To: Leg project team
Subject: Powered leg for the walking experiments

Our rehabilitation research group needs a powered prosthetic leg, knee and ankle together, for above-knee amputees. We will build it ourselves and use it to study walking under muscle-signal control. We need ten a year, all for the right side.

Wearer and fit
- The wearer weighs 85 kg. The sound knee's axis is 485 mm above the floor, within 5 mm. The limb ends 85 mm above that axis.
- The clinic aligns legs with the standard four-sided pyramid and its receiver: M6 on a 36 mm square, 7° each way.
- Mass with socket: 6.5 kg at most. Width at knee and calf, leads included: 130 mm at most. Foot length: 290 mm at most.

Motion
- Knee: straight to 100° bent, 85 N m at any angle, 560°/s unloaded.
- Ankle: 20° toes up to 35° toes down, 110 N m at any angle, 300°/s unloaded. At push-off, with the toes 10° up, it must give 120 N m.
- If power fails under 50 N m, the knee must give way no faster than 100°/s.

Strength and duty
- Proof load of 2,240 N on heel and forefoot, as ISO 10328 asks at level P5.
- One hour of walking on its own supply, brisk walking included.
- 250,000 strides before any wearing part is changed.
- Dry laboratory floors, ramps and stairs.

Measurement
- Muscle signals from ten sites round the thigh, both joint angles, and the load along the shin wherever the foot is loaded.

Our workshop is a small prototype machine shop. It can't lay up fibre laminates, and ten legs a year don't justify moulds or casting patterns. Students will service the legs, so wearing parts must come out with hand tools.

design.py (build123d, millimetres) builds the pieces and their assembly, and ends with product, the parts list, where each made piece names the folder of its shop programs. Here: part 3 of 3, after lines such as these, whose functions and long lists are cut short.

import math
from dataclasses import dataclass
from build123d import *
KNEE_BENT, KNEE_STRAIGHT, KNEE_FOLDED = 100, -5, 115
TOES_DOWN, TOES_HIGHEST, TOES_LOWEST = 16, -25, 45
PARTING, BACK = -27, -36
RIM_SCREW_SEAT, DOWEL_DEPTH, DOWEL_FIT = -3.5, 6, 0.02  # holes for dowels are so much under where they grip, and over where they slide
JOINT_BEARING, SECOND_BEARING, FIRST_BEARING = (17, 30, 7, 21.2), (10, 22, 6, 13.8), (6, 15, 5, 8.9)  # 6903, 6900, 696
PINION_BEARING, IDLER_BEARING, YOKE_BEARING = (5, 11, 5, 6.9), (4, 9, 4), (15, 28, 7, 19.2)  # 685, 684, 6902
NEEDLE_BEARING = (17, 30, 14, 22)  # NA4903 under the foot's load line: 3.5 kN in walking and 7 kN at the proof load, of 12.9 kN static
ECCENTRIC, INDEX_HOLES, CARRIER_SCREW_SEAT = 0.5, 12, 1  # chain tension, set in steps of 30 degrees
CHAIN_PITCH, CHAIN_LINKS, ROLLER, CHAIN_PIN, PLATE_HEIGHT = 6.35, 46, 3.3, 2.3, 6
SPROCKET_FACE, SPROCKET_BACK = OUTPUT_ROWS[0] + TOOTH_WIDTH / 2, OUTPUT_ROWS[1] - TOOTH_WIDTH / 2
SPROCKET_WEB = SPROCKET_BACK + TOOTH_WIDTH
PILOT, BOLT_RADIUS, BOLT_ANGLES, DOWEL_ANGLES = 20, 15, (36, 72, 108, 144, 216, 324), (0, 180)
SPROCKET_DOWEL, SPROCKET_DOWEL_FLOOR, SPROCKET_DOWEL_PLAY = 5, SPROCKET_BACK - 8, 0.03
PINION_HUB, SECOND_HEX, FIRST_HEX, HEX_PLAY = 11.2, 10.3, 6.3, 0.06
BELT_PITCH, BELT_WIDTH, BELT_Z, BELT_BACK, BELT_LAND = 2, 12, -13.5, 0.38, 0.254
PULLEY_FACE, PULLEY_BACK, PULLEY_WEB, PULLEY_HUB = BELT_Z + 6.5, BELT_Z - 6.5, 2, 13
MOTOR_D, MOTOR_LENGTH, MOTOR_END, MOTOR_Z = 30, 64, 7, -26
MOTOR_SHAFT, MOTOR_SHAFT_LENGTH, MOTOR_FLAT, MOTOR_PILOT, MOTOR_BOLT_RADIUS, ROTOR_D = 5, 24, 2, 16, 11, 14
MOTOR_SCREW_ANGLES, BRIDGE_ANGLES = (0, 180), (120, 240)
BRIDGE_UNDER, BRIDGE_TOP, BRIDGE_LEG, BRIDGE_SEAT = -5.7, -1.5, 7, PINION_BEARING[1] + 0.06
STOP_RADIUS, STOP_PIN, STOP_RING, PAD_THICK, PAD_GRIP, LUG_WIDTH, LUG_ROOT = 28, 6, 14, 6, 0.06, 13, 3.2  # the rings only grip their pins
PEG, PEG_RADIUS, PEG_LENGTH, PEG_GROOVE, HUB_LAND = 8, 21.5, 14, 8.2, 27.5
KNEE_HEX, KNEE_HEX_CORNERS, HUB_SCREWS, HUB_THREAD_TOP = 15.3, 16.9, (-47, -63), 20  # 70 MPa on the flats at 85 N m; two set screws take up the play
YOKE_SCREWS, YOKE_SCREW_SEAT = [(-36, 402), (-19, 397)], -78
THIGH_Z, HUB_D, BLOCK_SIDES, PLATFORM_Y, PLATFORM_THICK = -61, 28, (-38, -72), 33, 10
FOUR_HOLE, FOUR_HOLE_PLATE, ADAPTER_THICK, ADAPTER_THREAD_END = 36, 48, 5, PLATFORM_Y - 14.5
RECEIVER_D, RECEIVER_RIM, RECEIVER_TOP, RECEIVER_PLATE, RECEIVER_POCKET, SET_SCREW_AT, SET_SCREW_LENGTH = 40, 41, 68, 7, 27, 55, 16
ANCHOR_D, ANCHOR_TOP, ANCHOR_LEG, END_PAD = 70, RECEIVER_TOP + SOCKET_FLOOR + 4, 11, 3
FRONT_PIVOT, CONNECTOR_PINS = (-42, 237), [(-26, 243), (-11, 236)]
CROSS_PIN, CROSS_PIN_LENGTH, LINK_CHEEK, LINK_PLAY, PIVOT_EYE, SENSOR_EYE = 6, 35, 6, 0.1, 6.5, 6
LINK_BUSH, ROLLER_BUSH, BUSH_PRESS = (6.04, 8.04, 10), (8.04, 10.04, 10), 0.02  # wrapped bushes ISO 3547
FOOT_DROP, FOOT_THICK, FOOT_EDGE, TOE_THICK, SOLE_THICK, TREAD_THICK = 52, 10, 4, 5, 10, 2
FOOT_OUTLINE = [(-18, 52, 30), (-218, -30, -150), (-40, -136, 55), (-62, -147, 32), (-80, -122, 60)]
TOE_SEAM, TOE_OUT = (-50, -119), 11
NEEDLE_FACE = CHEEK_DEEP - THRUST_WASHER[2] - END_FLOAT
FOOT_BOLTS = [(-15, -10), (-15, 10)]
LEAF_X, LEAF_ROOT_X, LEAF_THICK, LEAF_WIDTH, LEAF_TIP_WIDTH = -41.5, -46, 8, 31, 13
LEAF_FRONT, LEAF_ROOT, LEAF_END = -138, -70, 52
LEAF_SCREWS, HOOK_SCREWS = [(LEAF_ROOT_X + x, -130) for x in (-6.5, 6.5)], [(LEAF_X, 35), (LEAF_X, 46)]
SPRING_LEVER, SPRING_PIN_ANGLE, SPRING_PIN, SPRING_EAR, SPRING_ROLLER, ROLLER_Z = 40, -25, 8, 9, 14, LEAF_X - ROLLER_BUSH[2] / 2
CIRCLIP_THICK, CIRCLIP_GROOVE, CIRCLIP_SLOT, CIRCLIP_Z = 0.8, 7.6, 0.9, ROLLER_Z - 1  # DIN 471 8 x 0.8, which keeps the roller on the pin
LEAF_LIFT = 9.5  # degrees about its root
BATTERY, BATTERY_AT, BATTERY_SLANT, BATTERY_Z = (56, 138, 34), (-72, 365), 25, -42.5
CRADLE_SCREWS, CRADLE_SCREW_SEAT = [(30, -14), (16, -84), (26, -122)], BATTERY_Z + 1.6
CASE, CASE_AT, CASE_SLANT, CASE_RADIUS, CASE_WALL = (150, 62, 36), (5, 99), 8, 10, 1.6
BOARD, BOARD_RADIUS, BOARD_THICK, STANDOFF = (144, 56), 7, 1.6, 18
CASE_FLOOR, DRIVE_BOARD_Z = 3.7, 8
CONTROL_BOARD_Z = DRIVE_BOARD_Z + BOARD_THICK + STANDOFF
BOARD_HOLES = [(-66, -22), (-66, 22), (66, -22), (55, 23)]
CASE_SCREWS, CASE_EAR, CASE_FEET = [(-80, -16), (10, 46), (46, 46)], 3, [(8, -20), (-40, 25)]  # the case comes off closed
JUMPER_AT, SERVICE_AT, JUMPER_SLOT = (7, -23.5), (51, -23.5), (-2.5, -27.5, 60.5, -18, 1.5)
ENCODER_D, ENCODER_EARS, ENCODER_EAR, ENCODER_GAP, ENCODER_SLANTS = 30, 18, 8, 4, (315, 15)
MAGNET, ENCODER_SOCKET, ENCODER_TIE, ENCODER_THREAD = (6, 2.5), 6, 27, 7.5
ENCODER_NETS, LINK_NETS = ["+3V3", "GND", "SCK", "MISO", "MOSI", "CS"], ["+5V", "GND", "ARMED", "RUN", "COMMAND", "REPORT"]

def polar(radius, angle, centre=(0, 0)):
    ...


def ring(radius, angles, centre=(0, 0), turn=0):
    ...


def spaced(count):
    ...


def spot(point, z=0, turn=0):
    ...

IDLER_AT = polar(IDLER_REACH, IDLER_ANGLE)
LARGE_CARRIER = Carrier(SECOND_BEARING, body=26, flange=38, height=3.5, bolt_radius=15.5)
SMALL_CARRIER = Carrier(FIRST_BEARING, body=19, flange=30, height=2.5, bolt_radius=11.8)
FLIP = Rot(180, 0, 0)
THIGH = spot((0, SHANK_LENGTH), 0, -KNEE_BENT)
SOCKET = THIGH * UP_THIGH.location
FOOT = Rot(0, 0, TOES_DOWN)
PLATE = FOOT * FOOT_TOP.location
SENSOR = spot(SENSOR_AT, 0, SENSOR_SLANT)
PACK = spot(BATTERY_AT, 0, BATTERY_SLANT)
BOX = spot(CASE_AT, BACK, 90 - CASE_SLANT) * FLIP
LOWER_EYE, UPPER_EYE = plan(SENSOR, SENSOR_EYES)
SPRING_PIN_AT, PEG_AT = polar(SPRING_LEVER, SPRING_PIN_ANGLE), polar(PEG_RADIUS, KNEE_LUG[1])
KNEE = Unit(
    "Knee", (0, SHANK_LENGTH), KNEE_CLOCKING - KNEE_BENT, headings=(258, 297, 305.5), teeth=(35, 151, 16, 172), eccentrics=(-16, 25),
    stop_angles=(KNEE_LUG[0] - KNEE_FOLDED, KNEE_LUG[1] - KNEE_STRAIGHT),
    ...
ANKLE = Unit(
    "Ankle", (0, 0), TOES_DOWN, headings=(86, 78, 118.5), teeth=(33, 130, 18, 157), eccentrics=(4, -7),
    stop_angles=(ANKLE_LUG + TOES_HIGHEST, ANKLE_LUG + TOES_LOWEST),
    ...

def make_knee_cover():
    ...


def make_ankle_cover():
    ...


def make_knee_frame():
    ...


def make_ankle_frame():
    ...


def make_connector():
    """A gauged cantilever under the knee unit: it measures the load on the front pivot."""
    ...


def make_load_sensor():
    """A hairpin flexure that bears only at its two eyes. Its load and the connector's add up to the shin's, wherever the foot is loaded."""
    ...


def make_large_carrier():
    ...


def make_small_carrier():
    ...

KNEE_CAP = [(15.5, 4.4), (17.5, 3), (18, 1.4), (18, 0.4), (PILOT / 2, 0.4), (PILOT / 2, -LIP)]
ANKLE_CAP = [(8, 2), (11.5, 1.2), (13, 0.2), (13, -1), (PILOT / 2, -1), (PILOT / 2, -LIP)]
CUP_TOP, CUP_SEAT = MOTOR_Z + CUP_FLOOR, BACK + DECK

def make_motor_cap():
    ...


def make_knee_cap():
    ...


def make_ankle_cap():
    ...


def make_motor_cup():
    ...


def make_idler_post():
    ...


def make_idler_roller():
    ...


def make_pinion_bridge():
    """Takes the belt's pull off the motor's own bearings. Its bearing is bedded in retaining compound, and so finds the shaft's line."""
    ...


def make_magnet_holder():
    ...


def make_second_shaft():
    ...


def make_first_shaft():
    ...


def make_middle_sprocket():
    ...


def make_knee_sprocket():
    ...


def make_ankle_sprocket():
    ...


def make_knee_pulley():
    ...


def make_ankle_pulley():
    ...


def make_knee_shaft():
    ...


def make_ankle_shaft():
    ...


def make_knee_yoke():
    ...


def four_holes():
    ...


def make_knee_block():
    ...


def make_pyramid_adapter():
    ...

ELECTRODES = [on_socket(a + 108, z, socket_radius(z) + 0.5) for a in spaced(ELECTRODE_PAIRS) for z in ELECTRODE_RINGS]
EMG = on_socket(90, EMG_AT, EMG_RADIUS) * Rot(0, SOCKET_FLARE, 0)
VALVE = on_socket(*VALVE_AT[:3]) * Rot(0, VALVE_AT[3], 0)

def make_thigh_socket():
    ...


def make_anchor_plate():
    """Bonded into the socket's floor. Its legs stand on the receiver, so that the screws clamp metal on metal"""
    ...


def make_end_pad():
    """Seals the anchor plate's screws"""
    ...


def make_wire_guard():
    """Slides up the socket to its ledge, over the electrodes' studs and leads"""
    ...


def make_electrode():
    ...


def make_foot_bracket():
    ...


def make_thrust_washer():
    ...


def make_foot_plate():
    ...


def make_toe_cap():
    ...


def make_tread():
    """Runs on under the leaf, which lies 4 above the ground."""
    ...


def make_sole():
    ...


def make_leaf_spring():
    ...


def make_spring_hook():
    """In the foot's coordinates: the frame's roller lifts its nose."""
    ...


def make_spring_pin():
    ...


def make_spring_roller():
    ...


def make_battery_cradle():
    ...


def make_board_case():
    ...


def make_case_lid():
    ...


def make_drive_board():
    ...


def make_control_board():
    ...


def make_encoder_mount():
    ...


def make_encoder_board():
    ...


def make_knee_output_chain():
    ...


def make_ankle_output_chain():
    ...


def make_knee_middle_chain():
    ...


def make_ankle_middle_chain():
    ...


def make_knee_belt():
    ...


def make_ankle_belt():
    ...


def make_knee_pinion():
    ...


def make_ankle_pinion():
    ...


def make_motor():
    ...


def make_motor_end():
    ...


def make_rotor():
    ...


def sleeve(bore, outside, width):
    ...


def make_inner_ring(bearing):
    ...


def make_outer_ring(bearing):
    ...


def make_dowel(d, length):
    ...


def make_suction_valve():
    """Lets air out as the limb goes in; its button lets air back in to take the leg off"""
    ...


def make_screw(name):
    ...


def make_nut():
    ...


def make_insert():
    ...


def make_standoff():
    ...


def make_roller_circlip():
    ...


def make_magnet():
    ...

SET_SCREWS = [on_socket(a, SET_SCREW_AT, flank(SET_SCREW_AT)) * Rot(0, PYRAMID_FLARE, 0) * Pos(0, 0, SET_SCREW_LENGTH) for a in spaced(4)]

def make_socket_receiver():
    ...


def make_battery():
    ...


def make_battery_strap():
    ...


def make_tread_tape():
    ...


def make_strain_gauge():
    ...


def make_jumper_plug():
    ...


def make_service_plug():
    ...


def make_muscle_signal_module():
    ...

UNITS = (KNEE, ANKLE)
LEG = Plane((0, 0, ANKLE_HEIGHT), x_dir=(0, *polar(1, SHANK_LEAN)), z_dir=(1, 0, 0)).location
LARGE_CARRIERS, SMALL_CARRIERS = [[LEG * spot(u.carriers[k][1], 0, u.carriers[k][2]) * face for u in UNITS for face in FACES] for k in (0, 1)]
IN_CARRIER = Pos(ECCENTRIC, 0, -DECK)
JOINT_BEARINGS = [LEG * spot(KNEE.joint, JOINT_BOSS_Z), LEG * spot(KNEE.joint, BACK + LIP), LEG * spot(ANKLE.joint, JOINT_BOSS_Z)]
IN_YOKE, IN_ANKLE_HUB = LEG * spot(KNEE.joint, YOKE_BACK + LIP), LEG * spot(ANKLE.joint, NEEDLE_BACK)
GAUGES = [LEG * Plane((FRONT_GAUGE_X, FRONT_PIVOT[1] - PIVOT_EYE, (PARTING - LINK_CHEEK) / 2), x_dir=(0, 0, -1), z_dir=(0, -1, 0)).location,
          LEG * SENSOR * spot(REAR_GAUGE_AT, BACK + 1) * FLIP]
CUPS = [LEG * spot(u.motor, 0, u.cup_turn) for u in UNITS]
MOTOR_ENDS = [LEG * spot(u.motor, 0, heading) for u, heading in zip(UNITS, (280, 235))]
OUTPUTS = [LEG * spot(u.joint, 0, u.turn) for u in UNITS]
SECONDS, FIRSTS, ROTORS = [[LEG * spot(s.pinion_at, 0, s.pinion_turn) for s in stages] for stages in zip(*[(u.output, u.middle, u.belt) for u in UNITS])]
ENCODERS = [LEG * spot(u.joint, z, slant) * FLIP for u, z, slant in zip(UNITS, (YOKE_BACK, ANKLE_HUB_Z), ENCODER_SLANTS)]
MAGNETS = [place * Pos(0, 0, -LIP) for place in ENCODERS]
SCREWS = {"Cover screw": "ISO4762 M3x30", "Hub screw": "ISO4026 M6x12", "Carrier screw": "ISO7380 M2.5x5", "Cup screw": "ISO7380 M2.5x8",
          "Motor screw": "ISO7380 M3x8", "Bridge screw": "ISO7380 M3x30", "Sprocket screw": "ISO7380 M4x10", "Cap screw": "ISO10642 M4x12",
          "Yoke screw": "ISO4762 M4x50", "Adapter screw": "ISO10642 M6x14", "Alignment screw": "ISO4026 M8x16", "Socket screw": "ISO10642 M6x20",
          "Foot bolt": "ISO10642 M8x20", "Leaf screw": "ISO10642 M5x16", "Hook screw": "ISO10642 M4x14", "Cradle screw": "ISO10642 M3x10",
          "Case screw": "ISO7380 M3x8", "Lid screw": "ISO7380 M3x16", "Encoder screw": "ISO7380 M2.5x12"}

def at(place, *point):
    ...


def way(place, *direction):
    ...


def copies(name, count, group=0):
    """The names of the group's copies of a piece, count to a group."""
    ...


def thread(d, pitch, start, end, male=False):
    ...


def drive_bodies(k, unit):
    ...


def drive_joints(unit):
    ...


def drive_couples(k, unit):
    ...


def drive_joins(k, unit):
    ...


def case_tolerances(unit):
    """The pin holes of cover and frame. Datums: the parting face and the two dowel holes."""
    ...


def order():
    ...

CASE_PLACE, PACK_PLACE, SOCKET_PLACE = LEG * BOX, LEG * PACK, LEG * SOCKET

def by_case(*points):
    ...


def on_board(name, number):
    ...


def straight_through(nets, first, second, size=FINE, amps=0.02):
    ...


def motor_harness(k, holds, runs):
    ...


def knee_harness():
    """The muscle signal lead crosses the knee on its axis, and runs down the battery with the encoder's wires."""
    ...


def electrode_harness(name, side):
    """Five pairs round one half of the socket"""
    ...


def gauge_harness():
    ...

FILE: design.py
def harnesses():
    return [
        motor_harness(0, {"tie": 0}, [["motor", 70, "tie"], ["tie", 49, *by_case((34, 50, 22)), "phases"], ["tie", 31, *by_case((43, 40, 19)), "halls"]]),
        motor_harness(1, {"top": 1, "side": 2},
                      [["motor", 123, *by_case((78.5, -41, 26), (77, -35, 14), (77.3, -26, 10), (80, -10, 4), (79, 26, 4)), "top", 61, "side"],
                       ["side", 58, *by_case((-30, 53, 8)), "phases"], ["side", 32, *by_case((-20, 41, 10)), "halls"]]),
        {"name": "Link", "after": "Standoff-4", "ends": {"drive": on_board("Drive board-1", 6), "control": {**on_board("Control board-1", 1), "after": "Lid screw-4"}},
         "runs": [{"via": ["drive", 100, *by_case((-15, -22, 46), (7, -23, 63), (27, -22, 50)), "control"], "cover": "spiral"}],
         "wires": straight_through(LINK_NETS, "drive", "control", "AWG24 black silicone", 0.4)},
        {"name": "Ankle encoder", "after": "Control board-1", "ends": {"encoder": on_board("Encoder board-2", 1), "angle": on_board("Control board-1", 4)},
         "holds": {"tie": {"tie": "Encoder mount-2", "at": at(ENCODERS[1], 0, ENCODER_TIE, ENCODER_GAP + 1.2), "along": way(ENCODERS[1], 0, 1, 0)}},
         "runs": [["encoder", 15, "tie", 80, at(LEG, 10, -35, -61), at(LEG, 10, -22, -69), at(LEG, 3, 3, -67), "angle"]],
         "wires": straight_through(ENCODER_NETS[:5] + ["CS>ANKLE_CS"], "encoder", "angle")},
        gauge_harness(),
        {"name": "Battery leads", "after": "Battery-1",
         "ends": {"pack": {"on": "Battery-1", "by": "lead", "at": at(PACK_PLACE, 14, -BATTERY[1], BATTERY_Z - 26), "out": way(PACK_PLACE, 0, -1, 0),
                           "row": way(PACK_PLACE, -1, 0, 0), "pitch": 5}, "inlet": on_board("Drive board-1", 1)},
         "runs": [["pack", 78, *by_case((116, 4, 12)), "inlet"]],
         "wires": [["GND", "pack.1", "inlet.1", "AWG12 black silicone", 10], ["BAT+", "pack.2", "inlet.2", "AWG12 red silicone", 10]]},
        knee_harness(), electrode_harness("Front electrodes", 1), electrode_harness("Rear electrodes", -1)]


if __name__ == "__main__":
    screw = {name: make_screw(size) for name, size in SCREWS.items()}
    motor, motor_end, rotor, cup, cap = make_motor(), make_motor_end(), make_rotor(), make_motor_cup(), make_motor_cap()
    large_carrier, small_carrier = make_large_carrier(), make_small_carrier()
    second_shaft, first_shaft, middle_sprocket = make_second_shaft(), make_first_shaft(), make_middle_sprocket()
    electrode, nut, standoff = make_electrode(), make_nut(), make_standoff()
    carrier_screws = [place * spot(p, CARRIER_SCREW_SEAT) for kind, places in ((LARGE_CARRIER, LARGE_CARRIERS), (SMALL_CARRIER, SMALL_CARRIERS))
                      for place in places for p in ring(kind.bolt_radius, (90, 270))]
    leaf_under = -FOOT_THICK - LEAF_THICK
    assembly = Compound(children=[
        LEG * SOCKET * make_thigh_socket(),  # Thigh socket-1
        *[LEG * SOCKET * place * electrode for place in ELECTRODES],  # Electrode
        *[LEG * SOCKET * place * nut for place in ELECTRODES],  # Electrode nut
        LEG * SOCKET * EMG * make_muscle_signal_module(),  # Muscle signal module-1
        LEG * SOCKET * make_socket_receiver(),  # Socket receiver-1
        LEG * SOCKET * make_anchor_plate(),  # Anchor plate-1
        LEG * SOCKET * make_end_pad(),  # End pad-1
        LEG * SOCKET * make_wire_guard(),  # Wire guard-1
        LEG * SOCKET * VALVE * make_suction_valve(),  # Suction valve-1
        *[LEG * SOCKET * spot(p, ANCHOR_TOP) * screw["Socket screw"] for p in four_holes()],  # Socket screw
        *[LEG * SOCKET * place * screw["Alignment screw"] for place in SET_SCREWS],  # Alignment screw
        LEG * SOCKET * make_pyramid_adapter(),  # Pyramid adapter-1
        *[LEG * SOCKET * spot(p, PLATFORM_Y + ADAPTER_THICK) * screw["Adapter screw"] for p in four_holes()],  # Adapter screw
        LEG * THIGH * make_knee_block(),  # Knee block-1
        *[LEG * SOCKET * Pos(0, THIGH_Z - z, (KNEE_HEX - HEX_PLAY) / 2 + 12) * screw["Hub screw"] for z in HUB_SCREWS],  # Hub screw
        LEG * THIGH * spot(PEG_AT, SPROCKET_BACK - PEG_LENGTH) * make_dowel(PEG, PEG_LENGTH),  # Stop peg-1
        LEG * THIGH * make_knee_shaft(),  # Knee shaft-1
        OUTPUTS[0] * make_knee_sprocket(),  # Knee sprocket-1
        LEG * THIGH * make_knee_cap(),  # Knee cap-1
        LEG * make_knee_cover(),  # Knee cover-1
        LEG * make_knee_frame(),  # Knee frame-1
        LEG * make_knee_yoke(),  # Knee yoke-1
        *[LEG * spot(p, YOKE_SCREW_SEAT) * FLIP * screw["Yoke screw"] for p in YOKE_SCREWS],  # Yoke screw
        LEG * make_ankle_cover(),  # Ankle cover-1
        LEG * make_ankle_frame(),  # Ankle frame-1
        *[LEG * spot(p, RIM_SCREW_SEAT) * screw["Cover screw"] for u in UNITS for p in u.screws],  # Cover screw
        *[LEG * spot(p, BACK) * make_dowel(3, 14) for u in UNITS for p in u.dowels],  # Case dowel
        LEG * make_connector(),  # Connector-1
        LEG * SENSOR * make_load_sensor(),  # Load sensor-1
        *[place * make_strain_gauge() for place in GAUGES],  # Strain gauge
        *[LEG * spot(p, BACK) * make_dowel(CROSS_PIN, CROSS_PIN_LENGTH) for u in UNITS for p in u.cross_pins],  # Cross pin
        *[LEG * spot(p, z) * sleeve(*LINK_BUSH) for p in (FRONT_PIVOT, LOWER_EYE, UPPER_EYE) for z in (PARTING, -LINK_CHEEK - LINK_PLAY - LINK_BUSH[2])],  # Link bush
        IN_YOKE * make_outer_ring(YOKE_BEARING),  # Yoke bearing outer-1
        IN_YOKE * make_inner_ring(YOKE_BEARING),  # Yoke bearing inner-1
        IN_ANKLE_HUB * make_outer_ring(NEEDLE_BEARING),  # Needle bearing outer-1
        IN_ANKLE_HUB * make_inner_ring(NEEDLE_BEARING),  # Needle bearing inner-1
        LEG * Pos(0, 0, NEEDLE_FACE) * make_thrust_washer(),  # Thrust washer-1
        *[place * make_outer_ring(JOINT_BEARING) for place in JOINT_BEARINGS],  # Joint bearing outer
        *[place * make_inner_ring(JOINT_BEARING) for place in JOINT_BEARINGS],  # Joint bearing inner
        *[place * large_carrier for place in LARGE_CARRIERS],  # Large carrier
        *[place * small_carrier for place in SMALL_CARRIERS],  # Small carrier
        *[place * screw["Carrier screw"] for place in carrier_screws],  # Carrier screw
        *[place * IN_CARRIER * make_outer_ring(SECOND_BEARING) for place in LARGE_CARRIERS],  # Second bearing outer
        *[place * IN_CARRIER * make_inner_ring(SECOND_BEARING) for place in LARGE_CARRIERS],  # Second bearing inner
        *[place * IN_CARRIER * make_outer_ring(FIRST_BEARING) for place in SMALL_CARRIERS],  # First bearing outer
        *[place * IN_CARRIER * make_inner_ring(FIRST_BEARING) for place in SMALL_CARRIERS],  # First bearing inner
        *[place * second_shaft for place in SECONDS],  # Second shaft
        *[place * middle_sprocket for place in SECONDS],  # Middle sprocket
        *[place * first_shaft for place in FIRSTS],  # First shaft
        FIRSTS[0] * make_knee_pulley(),  # Knee pulley-1
        FIRSTS[1] * make_ankle_pulley(),  # Ankle pulley-1
        ROTORS[0] * make_knee_pinion(),  # Knee pinion-1
        ROTORS[1] * make_ankle_pinion(),  # Ankle pinion-1
        LEG * KNEE.output.place * make_knee_output_chain(),  # Knee output chain-1
        LEG * KNEE.middle.place * make_knee_middle_chain(),  # Knee middle chain-1
        LEG * KNEE.belt.place * make_knee_belt(),  # Knee belt-1
        LEG * ANKLE.output.place * make_ankle_output_chain(),  # Ankle output chain-1
        LEG * ANKLE.middle.place * make_ankle_middle_chain(),  # Ankle middle chain-1
        LEG * ANKLE.belt.place * make_ankle_belt(),  # Ankle belt-1
        CUPS[0] * motor,  # Knee motor-1
        MOTOR_ENDS[0] * motor_end,  # Knee motor end-1
        ROTORS[0] * rotor,  # Knee rotor-1
        CUPS[1] * motor,  # Ankle motor-1
        MOTOR_ENDS[1] * motor_end,  # Ankle motor end-1
        ROTORS[1] * rotor,  # Ankle rotor-1
        *[place * cup for place in CUPS],  # Motor cup
        *[place * cap for place in CUPS],  # Motor cap
        *[LEG * spot(p, BACK) * FLIP * screw["Cup screw"] for u in UNITS for p in u.cup_screws],  # Cup screw
        *[place * spot(p, CUP_TOP) * screw["Motor screw"] for place in CUPS for p in ring(MOTOR_BOLT_RADIUS, MOTOR_SCREW_ANGLES)],  # Motor screw
        *[place * spot(IDLER_AT, MOTOR_Z) * make_dowel(IDLER_BEARING[0], 24) for place in CUPS],  # Idler pin
        *[place * spot(IDLER_AT, CUP_TOP) * make_idler_post() for place in CUPS],  # Idler post
        *[place * spot(IDLER_AT) * make_idler_roller() for place in CUPS],  # Idler roller
        *[place * spot(IDLER_AT, z) * sleeve(*IDLER_BEARING) for place in CUPS for z in (PULLEY_BACK, PULLEY_FACE - IDLER_BEARING[2])],  # Idler bearing
        *[place * make_pinion_bridge() for place in CUPS],  # Pinion bridge
        *[place * Pos(0, 0, BRIDGE_UNDER) * make_outer_ring(PINION_BEARING) for place in CUPS],  # Pinion bearing outer
        *[place * Pos(0, 0, BRIDGE_UNDER) * make_inner_ring(PINION_BEARING) for place in CUPS],  # Pinion bearing inner
        *[place * spot(p, BRIDGE_TOP) * screw["Bridge screw"] for place in CUPS for p in ring(MOTOR_BOLT_RADIUS, BRIDGE_ANGLES)],  # Bridge screw
        *[place * spot(p, SPROCKET_WEB) * screw["Sprocket screw"] for place in OUTPUTS for p in ring(BOLT_RADIUS, BOLT_ANGLES)],  # Sprocket screw
        *[place * spot(p, SPROCKET_DOWEL_FLOOR) * make_dowel(SPROCKET_DOWEL, 12) for place in OUTPUTS for p in ring(BOLT_RADIUS, DOWEL_ANGLES)],  # Sprocket dowel
        *[place * Pos(0, 0, outside[0][1]) * screw["Cap screw"] for place, outside in zip(OUTPUTS, (KNEE_CAP, ANKLE_CAP))],  # Cap screw

        LEG * spot(KNEE.stops[0], BACK - 8) * make_dowel(STOP_PIN, 24),  # Yoke pin-1
        *[LEG * spot(p, BACK) * make_dowel(STOP_PIN, 16) for p in KNEE.stops[1:] + ANKLE.stops],  # Stop pin
        *[LEG * spot(p, PARTING) * sleeve(STOP_PIN - PAD_GRIP, STOP_RING, PAD_THICK) for u in UNITS for p in u.stops],  # Stop pad
        *[place * make_magnet_holder() for place in MAGNETS],  # Magnet holder
        *[place * make_magnet() for place in MAGNETS],  # Magnet
        *[place * make_encoder_mount() for place in ENCODERS],  # Encoder mount
        *[place * Pos(0, 0, ENCODER_GAP) * make_encoder_board() for place in ENCODERS],  # Encoder board
        *[place * spot(p, ENCODER_GAP + BOARD_THICK) * screw["Encoder screw"] for place in ENCODERS for p in ring(ENCODER_EARS, (0, 180))],  # Encoder screw
        LEG * FOOT * make_ankle_shaft(),  # Ankle shaft-1
        OUTPUTS[1] * make_ankle_sprocket(),  # Ankle sprocket-1
        LEG * FOOT * make_ankle_cap(),  # Ankle cap-1
        LEG * FOOT * make_foot_bracket(),  # Foot bracket-1
        LEG * PLATE * make_foot_plate(),  # Foot plate-1
        LEG * PLATE * make_toe_cap(),  # Toe cap-1
        LEG * PLATE * make_sole(),  # Sole-1
        LEG * PLATE * make_tread_tape(),  # Tread tape-1
        LEG * PLATE * make_tread(),  # Tread-1
        *[LEG * PLATE * spot(p, -FOOT_THICK) * FLIP * screw["Foot bolt"] for p in FOOT_BOLTS],  # Foot bolt
        LEG * PLATE * make_leaf_spring(),  # Leaf spring-1
        *[LEG * PLATE * spot(p, leaf_under) * FLIP * screw["Leaf screw"] for p in LEAF_SCREWS],  # Leaf screw
        LEG * FOOT * make_spring_hook(),  # Spring hook-1
        *[LEG * PLATE * spot(p, leaf_under) * FLIP * screw["Hook screw"] for p in HOOK_SCREWS],  # Hook screw
        LEG * spot(SPRING_PIN_AT) * make_spring_pin(),  # Spring pin-1
        LEG * spot(SPRING_PIN_AT, ROLLER_Z) * make_spring_roller(),  # Spring roller-1
        LEG * spot(SPRING_PIN_AT, ROLLER_Z) * sleeve(*ROLLER_BUSH),  # Roller bush-1
        LEG * spot(SPRING_PIN_AT, CIRCLIP_Z) * make_roller_circlip(),  # Roller circlip-1
        LEG * PACK * make_battery_cradle(),  # Battery cradle-1
        *[LEG * PACK * spot(p, CRADLE_SCREW_SEAT) * FLIP * screw["Cradle screw"] for p in CRADLE_SCREWS],  # Cradle screw
        LEG * PACK * make_battery(),  # Battery-1
        LEG * PACK * make_battery_strap(),  # Battery strap-1
        LEG * BOX * make_board_case(),  # Board case-1
        *[LEG * BOX * spot(p, CASE_EAR) * screw["Case screw"] for p in CASE_SCREWS],  # Case screw
        *[LEG * BOX * spot(p, DRIVE_BOARD_Z) * make_insert() for p in BOARD_HOLES],  # Insert
        LEG * BOX * Pos(0, 0, DRIVE_BOARD_Z) * make_drive_board(),  # Drive board-1
        *[LEG * BOX * spot(p, DRIVE_BOARD_Z + BOARD_THICK) * standoff for p in BOARD_HOLES],  # Standoff
        LEG * BOX * Pos(0, 0, CONTROL_BOARD_Z) * make_control_board(),  # Control board-1
        LEG * BOX * spot(JUMPER_AT, CONTROL_BOARD_Z + BOARD_THICK) * make_jumper_plug(),  # Jumper plug-1
        LEG * BOX * spot(SERVICE_AT, CONTROL_BOARD_Z + BOARD_THICK) * make_service_plug(),  # Service plug-1
        LEG * BOX * make_case_lid(),  # Case lid-1
        *[LEG * BOX * spot(p, CASE[2]) * screw["Lid screw"] for p in BOARD_HOLES],  # Lid screw
    ])

    ALLOY, STEEL = "aluminium 7075-T6", "alloy steel 42CrMo4"
    MATT, BRIGHT, BLACK = "#a39e94 anodised", "aluminium", "black plastic"
    MADE = {"Knee cover": (ALLOY, MATT), "Ankle cover": (ALLOY, MATT), "Knee frame": (ALLOY, MATT), "Ankle frame": (ALLOY, MATT),
            "Knee yoke": (ALLOY, BRIGHT), "Knee block": (ALLOY, BRIGHT), "Connector": (ALLOY, BRIGHT), "Load sensor": (ALLOY, "#26221f anodised"),
            "Large carrier": (ALLOY, MATT), "Small carrier": (ALLOY, MATT), "Motor cap": (ALLOY, MATT), "Knee cap": (ALLOY, MATT), "Ankle cap": (ALLOY, MATT),
            "Spring pin": (STEEL, "steel"), "Spring roller": (STEEL, "blackened steel"), "Thrust washer": ("acetal (POM)", BLACK),
            "Pinion bridge": (ALLOY, BRIGHT), "Idler roller": (ALLOY, BRIGHT),
            "Motor cup": (ALLOY, BRIGHT), "Idler post": (ALLOY, BRIGHT), "Magnet holder": (ALLOY, BRIGHT), "Knee pulley": (ALLOY, BRIGHT), "Ankle pulley": (ALLOY, BRIGHT),
            "First shaft": (STEEL, "steel"), "Second shaft": (STEEL, "steel"), "Knee shaft": (STEEL, "blackened steel"), "Ankle shaft": (STEEL, "blackened steel"),
            "Middle sprocket": (STEEL, "blackened steel"), "Knee sprocket": (STEEL, "blackened steel"), "Ankle sprocket": (STEEL, "blackened steel"),
            "Tread": ("rubber NBR", "black rubber"), "Foot bracket": (ALLOY, BRIGHT), "Foot plate": (ALLOY, "#222222 anodised"), "Toe cap": ("PA12", "#2b2b2d plastic"),
            "Sole": ("foam", "black rubber"), "Leaf spring": ("spring steel", "blackened steel"), "Spring hook": (STEEL, "blackened steel"),
            "Battery cradle": ("PA12", "grey plastic"), "Board case": ("PA12", BLACK), "Case lid": ("PA12", BLACK), "Encoder mount": ("PA12", BLACK),
            "Drive board": ("FR4", BLACK), "Control board": ("FR4", BLACK), "Encoder board": ("FR4", BLACK),
            "Thigh socket": ("PA12", "#14110f paint"), "Electrode": ("stainless steel 316", "stainless steel"),
            "Anchor plate": (ALLOY, BRIGHT), "End pad": ("rubber NBR", "black rubber"), "Wire guard": ("PA12", BLACK)}
    MOTOR_THREADS = [thread(3, 0.5, (*p, MOTOR_Z), (*p, MOTOR_Z - 6)) for p in ring(MOTOR_BOLT_RADIUS, spaced(6))]
    BOUGHT = {
        **{name: {"bought": size, "finish": "blackened steel"} for name, size in SCREWS.items()},
        **{f"{name} bearing {race}": {"bought": f"BEARING {size}"} for name, size in (("First", 696), ("Pinion", 685), ("Yoke", 6902)) for race in ("outer", "inner")},
        **{f"{name} bearing {race}": {"bought": f"ball bearing {size}, full complement, sealed", "material": "steel", "finish": "steel", "grams": grams * share}
           for name, size, grams in (("Joint", "6903 MAX 17 x 30 x 7", 20), ("Second", "6900 MAX 10 x 22 x 6", 10)) for race, share in (("outer", 0.7), ("inner", 0.3))},
        "Cap screw": {"bought": SCREWS["Cap screw"], "finish": "zinc steel"},
        **{f"Needle bearing {race}": {"bought": "needle roller bearing NA4903-2RS 17 x 30 x 14, with inner ring, sealed", "material": "steel", "finish": "steel", "grams": grams}
           for race, grams in (("outer", 25), ("inner", 15))},
        "Idler bearing": {"bought": "BEARING 684"},
        **{name: {"bought": f"wrapped composite bush {size}", "material": "steel", "finish": "steel", "grams": grams}
           for name, size, grams in (("Link bush", "6 x 8 x 10", 1.6), ("Roller bush", "8 x 10 x 10", 2.1))},
        "Stop pad": {"bought": "polyurethane buffer ring 14 x 6 x 6, 95 Shore A, tight on its pin", "material": "rubber", "finish": "black rubber", "grams": 0.9},
        "Suction valve": {"bought": "prosthetic suction socket valve, one-way, with release button, for a 16 mm port", "material": "plastic", "finish": BLACK, "grams": 5},
        "Pyramid adapter": {"bought": "prosthetic male pyramid adapter, four-hole M6 on 36, titanium, ISO 10328 P5",
                            "material": "titanium", "finish": "#4a4846 anodised", "grams": 62},
        "Electrode nut": {"bought": "ISO4032 M3", "finish": "stainless steel"}, "Insert": {"bought": "INSERT M3x4"},
        "Magnet": {"bought": "disc magnet 6 x 2.5, NdFeB N45, magnetised diametrically", "material": "neodymium", "finish": "nickel", "grams": 0.53},
        "Roller circlip": {"bought": "shaft circlip DIN 471 8 x 0.8, groove 7.6 x 0.9", "material": "spring steel", "finish": "blackened spring steel",
                           "grams": 0.235, "flexible": True},
        **{name: {"bought": f"hardened dowel pin {d} m6 x {length}, steel, ISO 8734", "material": "hardened steel, 60 HRC", "finish": "ground steel", "grams": grams}
           for name, d, length, grams in (("Case dowel", 3, 14, 0.8), ("Idler pin", 4, 24, 2.4), ("Sprocket dowel", 5, 12, 1.8), ("Stop pin", 6, 16, 3.55),
                                          ("Yoke pin", 6, 24, 5.3), ("Cross pin", 6, 35, 7.8), ("Stop peg", 8, 14, 5.5))},
        "Standoff": {"bought": "male-female hexagon standoff M3 x 18 + 6, 5.5 across flats, black aluminium", "material": "aluminium", "finish": "black paint", "grams": 1.4,
                     "threads": [thread(3, 0.5, (0, 0, 0), (0, 0, -6), male=True), thread(3, 0.5, (0, 0, STANDOFF), (0, 0, STANDOFF - 10))]},
        "Socket receiver": {"bought": "prosthetic pyramid receiver, four-hole M6 on 36, titanium", "material": "titanium", "finish": "steel", "grams": 98,
                            "threads": [thread(6, 1, (*p, RECEIVER_TOP), (*p, RECEIVER_TOP - RECEIVER_PLATE)) for p in four_holes()]
                            + [thread(8, 1.25, at(place, 0, 0, -3), at(place, 0, 0, -10)) for place in SET_SCREWS]},
        "Battery": {"bought": "lithium polymer battery pack 6S 22.2 V 4.6 Ah 10C, with protection board and thermistor",
                    "material": "plastic", "finish": "#5d5250 plastic", "grams": 620},
        "Battery strap": {"bought": "hook-and-loop strap 25 x 250", "material": "fabric", "finish": "black fabric", "grams": 4, "flexible": True},
        "Tread tape": {"bought": "removable double-sided tape, 0.2 thick, cut to the sole's outline", "material": "plastic", "finish": BLACK, "grams": 2},
        "Jumper plug": {"bought": "locking pin header 2.54, 6-way, with its jumper housing", "material": "plastic", "finish": "white plastic", "grams": 1.6},
        "Service plug": {"bought": "locking pin header 2.54, 5-way, with its blanking housing", "material": "plastic", "finish": "white plastic", "grams": 1.3},
        "Strain gauge": {"bought": "foil strain gauge, full bridge, 1000 ohm", "material": "plastic", "finish": "#b8782a plastic", "grams": 0.1},
        "Muscle signal module": {"bought": "EMG pattern recognition module, 10 channels, isolated, CAN, 5 V 0.5 W", "material": "plastic", "finish": BLACK, "grams": 18}}
    for unit, constant in zip(UNITS, (13.6, 27.6)):
        sold_as = {"bought": f"brushless motor 30 x 64, four-pole, 200 W, {constant} mNm/A, with Hall sensors and a winding thermistor, run at 22.2 V", "material": "steel"}
        BOUGHT |= {
            f"{unit.name} motor": {**sold_as, "finish": "stainless steel", "grams": 230, "threads": MOTOR_THREADS},
            f"{unit.name} motor end": {**sold_as, "material": "plastic", "finish": BLACK, "grams": 8},
            f"{unit.name} rotor": {**sold_as, "finish": "steel", "grams": 62},
            f"{unit.name} pinion": {"bought": f"timing pulley 2GT, {unit.belt.pinion} teeth, {BELT_WIDTH} mm belt, D bore 5", "material": "steel", "finish": "steel", "grams": 7},
            f"{unit.name} belt": {"bought": f"timing belt round-tooth 2 mm, 2GT, {BELT_WIDTH} wide, endless, {BELT_PITCH * unit.belt.count} long, {unit.belt.count} teeth",
                                  "material": "rubber", "finish": "black rubber", "grams": 5.5, "flexible": True},
            f"{unit.name} middle chain": {"bought": f"heavy roller chain 25H-1, simplex, {CHAIN_LINKS} pitches", "material": "steel", "finish": "steel", "grams": 48},
            f"{unit.name} output chain": {"bought": f"heavy roller chain 25H-2, duplex, {CHAIN_LINKS} pitches", "material": "steel", "finish": "steel", "grams": 92}}
    SHANK = {"Knee cover": 1, "Knee frame": 1, "Knee yoke": 1, "Yoke screw": 2, "Ankle cover": 1, "Ankle frame": 1, "Cover screw": 10, "Case dowel": 4, "Connector": 1,
             "Load sensor": 1, "Strain gauge": 2, "Cross pin": 5, "Link bush": 6, "Large carrier": 4, "Small carrier": 4, "Carrier screw": 16,
             "Joint bearing outer": 3, "Yoke bearing outer": 1, "Needle bearing outer": 1, "Thrust washer": 1, "Second bearing outer": 4, "First bearing outer": 4,
             "Motor cup": 2, "Motor cap": 2, "Cup screw": 8, "Motor screw": 4, "Idler post": 2, "Idler roller": 2, "Idler bearing": 4,
             "Idler pin": 2, "Pinion bridge": 2, "Pinion bearing outer": 2, "Bridge screw": 4, "Yoke pin": 1, "Stop pin": 3,
             "Stop pad": 4, "Encoder mount": 2, "Encoder board": 2, "Encoder screw": 4, "Spring pin": 1, "Spring roller": 1, "Roller bush": 1, "Roller circlip": 1,
             "Battery cradle": 1, "Cradle screw": 3, "Battery": 1, "Battery strap": 1, "Board case": 1, "Case screw": 3, "Insert": 4, "Drive board": 1, "Standoff": 4,
             "Control board": 1, "Jumper plug": 1, "Service plug": 1, "Case lid": 1, "Lid screw": 4,
             **{f"{u.name} {piece}": 1 for u in UNITS for piece in ("motor", "motor end", "belt", "middle chain", "output chain")}}
    KNEE_RANGE, ANKLE_RANGE = [KNEE_STRAIGHT - KNEE_BENT, KNEE_FOLDED - KNEE_BENT], [TOES_HIGHEST - TOES_DOWN, TOES_LOWEST - TOES_DOWN]
    STOP_PINS = ["Yoke pin-1", *copies("Stop pin", 3)]

    product = {
        "name": "Powered knee and ankle prosthesis",
        "yearly": 10,
        "pieces": {**{name: {"folder": name.lower().replace(" ", "_"), "material": material, "finish": finish} for name, (material, finish) in MADE.items()}, **BOUGHT},
        "bodies": {
            "thigh": ["Thigh socket-1"],
            "shank": [copy for name, count in SHANK.items() for copy in copies(name, count)],
            "foot": ["Foot bracket-1", "Ankle shaft-1", "Ankle sprocket-1", "Ankle cap-1", "Cap screw-2", "Magnet holder-2", "Magnet-2",
                     "Foot plate-1", "Toe cap-1", "Sole-1", "Tread tape-1", "Tread-1", "Leaf spring-1", "Spring hook-1", *copies("Foot bolt", 2), *copies("Leaf screw", 2),
                     *copies("Hook screw", 2), *copies("Sprocket screw", 6, 1), *copies("Sprocket dowel", 2, 1), "Joint bearing inner-3", "Needle bearing inner-1"],
            **drive_bodies(0, KNEE), **drive_bodies(1, ANKLE)},
        "joins": [*drive_joins(0, KNEE), *drive_joins(1, ANKLE),
                  ["Yoke bearing outer-1", "Knee yoke-1", "press"], ["Ankle shaft-1", "Foot bracket-1", "press"], ["Spring pin-1", "Ankle frame-1", "press"],
                  ["Stop peg-1", "Knee shaft-1", "press"], ["Roller bush-1", "Spring roller-1", "press"],
                  *[[pin, f"{UNITS[k // 3].name} frame-1", "press"] for k, pin in enumerate(copies("Cross pin", 5))],
                  *[[bush, "Load sensor-1" if k > 1 else "Connector-1", "press"] for k, bush in enumerate(copies("Link bush", 6))],
                  *[[pin, f"{UNITS[k // 2].name} frame-1", "press"] for k, pin in enumerate(STOP_PINS)],
                  *[[rubber, pin, "press"] for rubber, pin in zip(copies("Stop pad", 4), STOP_PINS)],
                  *[[insert, "Board case-1", "press"] for insert in copies("Insert", 4)],  # knurled, and melted in
                  *[[plug, "Control board-1", "solder"] for plug in ("Jumper plug-1", "Service plug-1")],  # the header is soldered, and its housing plugs on
                  ["Toe cap-1", "Foot plate-1", "glue"], ["Sole-1", "Foot plate-1", "glue"], ["Tread tape-1", "Sole-1", "glue"], ["Tread-1", "Tread tape-1", "glue"],
                  ["Strain gauge-1", "Connector-1", "glue"], ["Strain gauge-2", "Load sensor-1", "glue"], ["End pad-1", "Anchor plate-1", "glue"],
                  *[[f"{name}-1", "Thigh socket-1", "glue"] for name in ("Muscle signal module", "Anchor plate", "Suction valve", "Wire guard")],
                  *[[stud, "Thigh socket-1", "glue"] for stud in copies("Electrode", len(ELECTRODES))],  # bedded in silicone, so that the socket is airtight
                  ["Battery strap-1", "Battery-1", "tie"], ["Battery strap-1", "Battery cradle-1", "tie"]],  # closed by hook and loop
        "joints": [{"name": "knee", "type": "hinge", "on": "thigh", "moves": "shank", "at": at(LEG, *KNEE.joint, BACK), "axis": [1, 0, 0], "range": KNEE_RANGE},
                   {"name": "ankle", "type": "hinge", "on": "shank", "moves": "foot", "at": at(LEG, *ANKLE.joint, BACK / 2), "axis": [1, 0, 0], "range": ANKLE_RANGE},
                   *drive_joints(KNEE), *drive_joints(ANKLE)],
        "stops": [{"joint": "knee", "at": KNEE_RANGE[1], "between": ["Stop pad-1", "Knee shaft-1"]},
                  {"joint": "knee", "at": KNEE_RANGE[0], "between": ["Stop pad-2", "Knee shaft-1"]},
                  {"joint": "ankle", "at": ANKLE_RANGE[0], "between": ["Foot bracket-1", "Stop pad-3"]},
                  {"joint": "ankle", "at": ANKLE_RANGE[1], "between": ["Foot bracket-1", "Stop pad-4"]}],
        "couples": [*drive_couples(0, KNEE), *drive_couples(1, ANKLE)],
        "limbs": [{"name": "leaf", "of": "Leaf spring-1", "box": [[LEAF_X - LEAF_WIDTH, LEAF_ROOT, leaf_under - 1], [LEAF_X + LEAF_WIDTH, LEAF_END + 1, 1 - FOOT_THICK]],
                   "at": at(LEG * PLATE, LEAF_X, LEAF_ROOT, -FOOT_THICK), "axis": [1, 0, 0], "range": [0, LEAF_LIFT], "with": ["Spring hook-1", *copies("Hook screw", 2)]}],
        "followers": [{"joint": "leaf", "between": ["Spring hook-1", "Spring roller-1"], "toward": -1}],
        # Knee: 13.6 mNm/A x 159 at 7.3 A and 44 A; ankle: 27.6 mNm/A x 114.8 at 3.6 A and 39 A; both with 90% efficiency.
        # Brisk walking asks more than the rated torque, and lasts until the windings' thermistors cut the push-off back
        "drives": [{"joint": "knee", "by": ["Knee motor-1", "Knee rotor-1"], "rated": 14.1, "peak": 85, "speed": 560, "brake": False},
                   {"joint": "ankle", "by": ["Ankle motor-1", "Ankle rotor-1"], "rated": 10, "peak": 110, "speed": 300, "brake": False}],
        "tools": [{"on": "Foot plate-1", "at": at(LEG * PLATE, *TOE_SEAM, -FOOT_THICK), "payload_kg": 0.5}],  # a shoe in swing; the wearer's weight is under carries
        "carries": [{"on": ["Foot plate-1"], "newtons": 1000, "way": way(LEG, 0, 1, 0)}],  # a wearer of 85 kg, walking
        "stands": False, "mounted": ["Thigh socket-1"],  # held on the wearer's thigh by suction
        "spec": {"grams": 5800, "volts": 22.2,  # 5 kg for the leg, and an estimated 0.8 kg for the socket
                 "loads": [{"joint": "knee", "newton_metres": 85}, {"joint": "ankle", "newton_metres": 110},
                           *[{"on": "Foot plate-1", "newtons": 2240, "at": at(LEG * PLATE, *point, -FOOT_THICK), "way": way(LEG * PLATE, 0, *polar(1, 90 - slant))}
                             for point, slant in ((TOE_SEAM, 20), (FOOT_OUTLINE[0][:2], -15))]]},  # proof loads on forefoot and heel
        "tolerances": {**case_tolerances(KNEE), **case_tolerances(ANKLE)},
        "harnesses": harnesses(),
        "order": order(),
        "show": [{"move": {"ankle": -38}, "seconds": 0.9}, {"move": {"knee": 12}, "seconds": 0.6}, {"move": {"knee": -98, "ankle": -16}, "seconds": 1.1},
                 {"move": {"ankle": 26}, "seconds": 0.7}, {"move": {"ankle": -36}, "seconds": 0.8}, {"move": {"knee": 0}, "seconds": 1.3}, {"move": {"ankle": 0}, "seconds": 0.7}],
    }
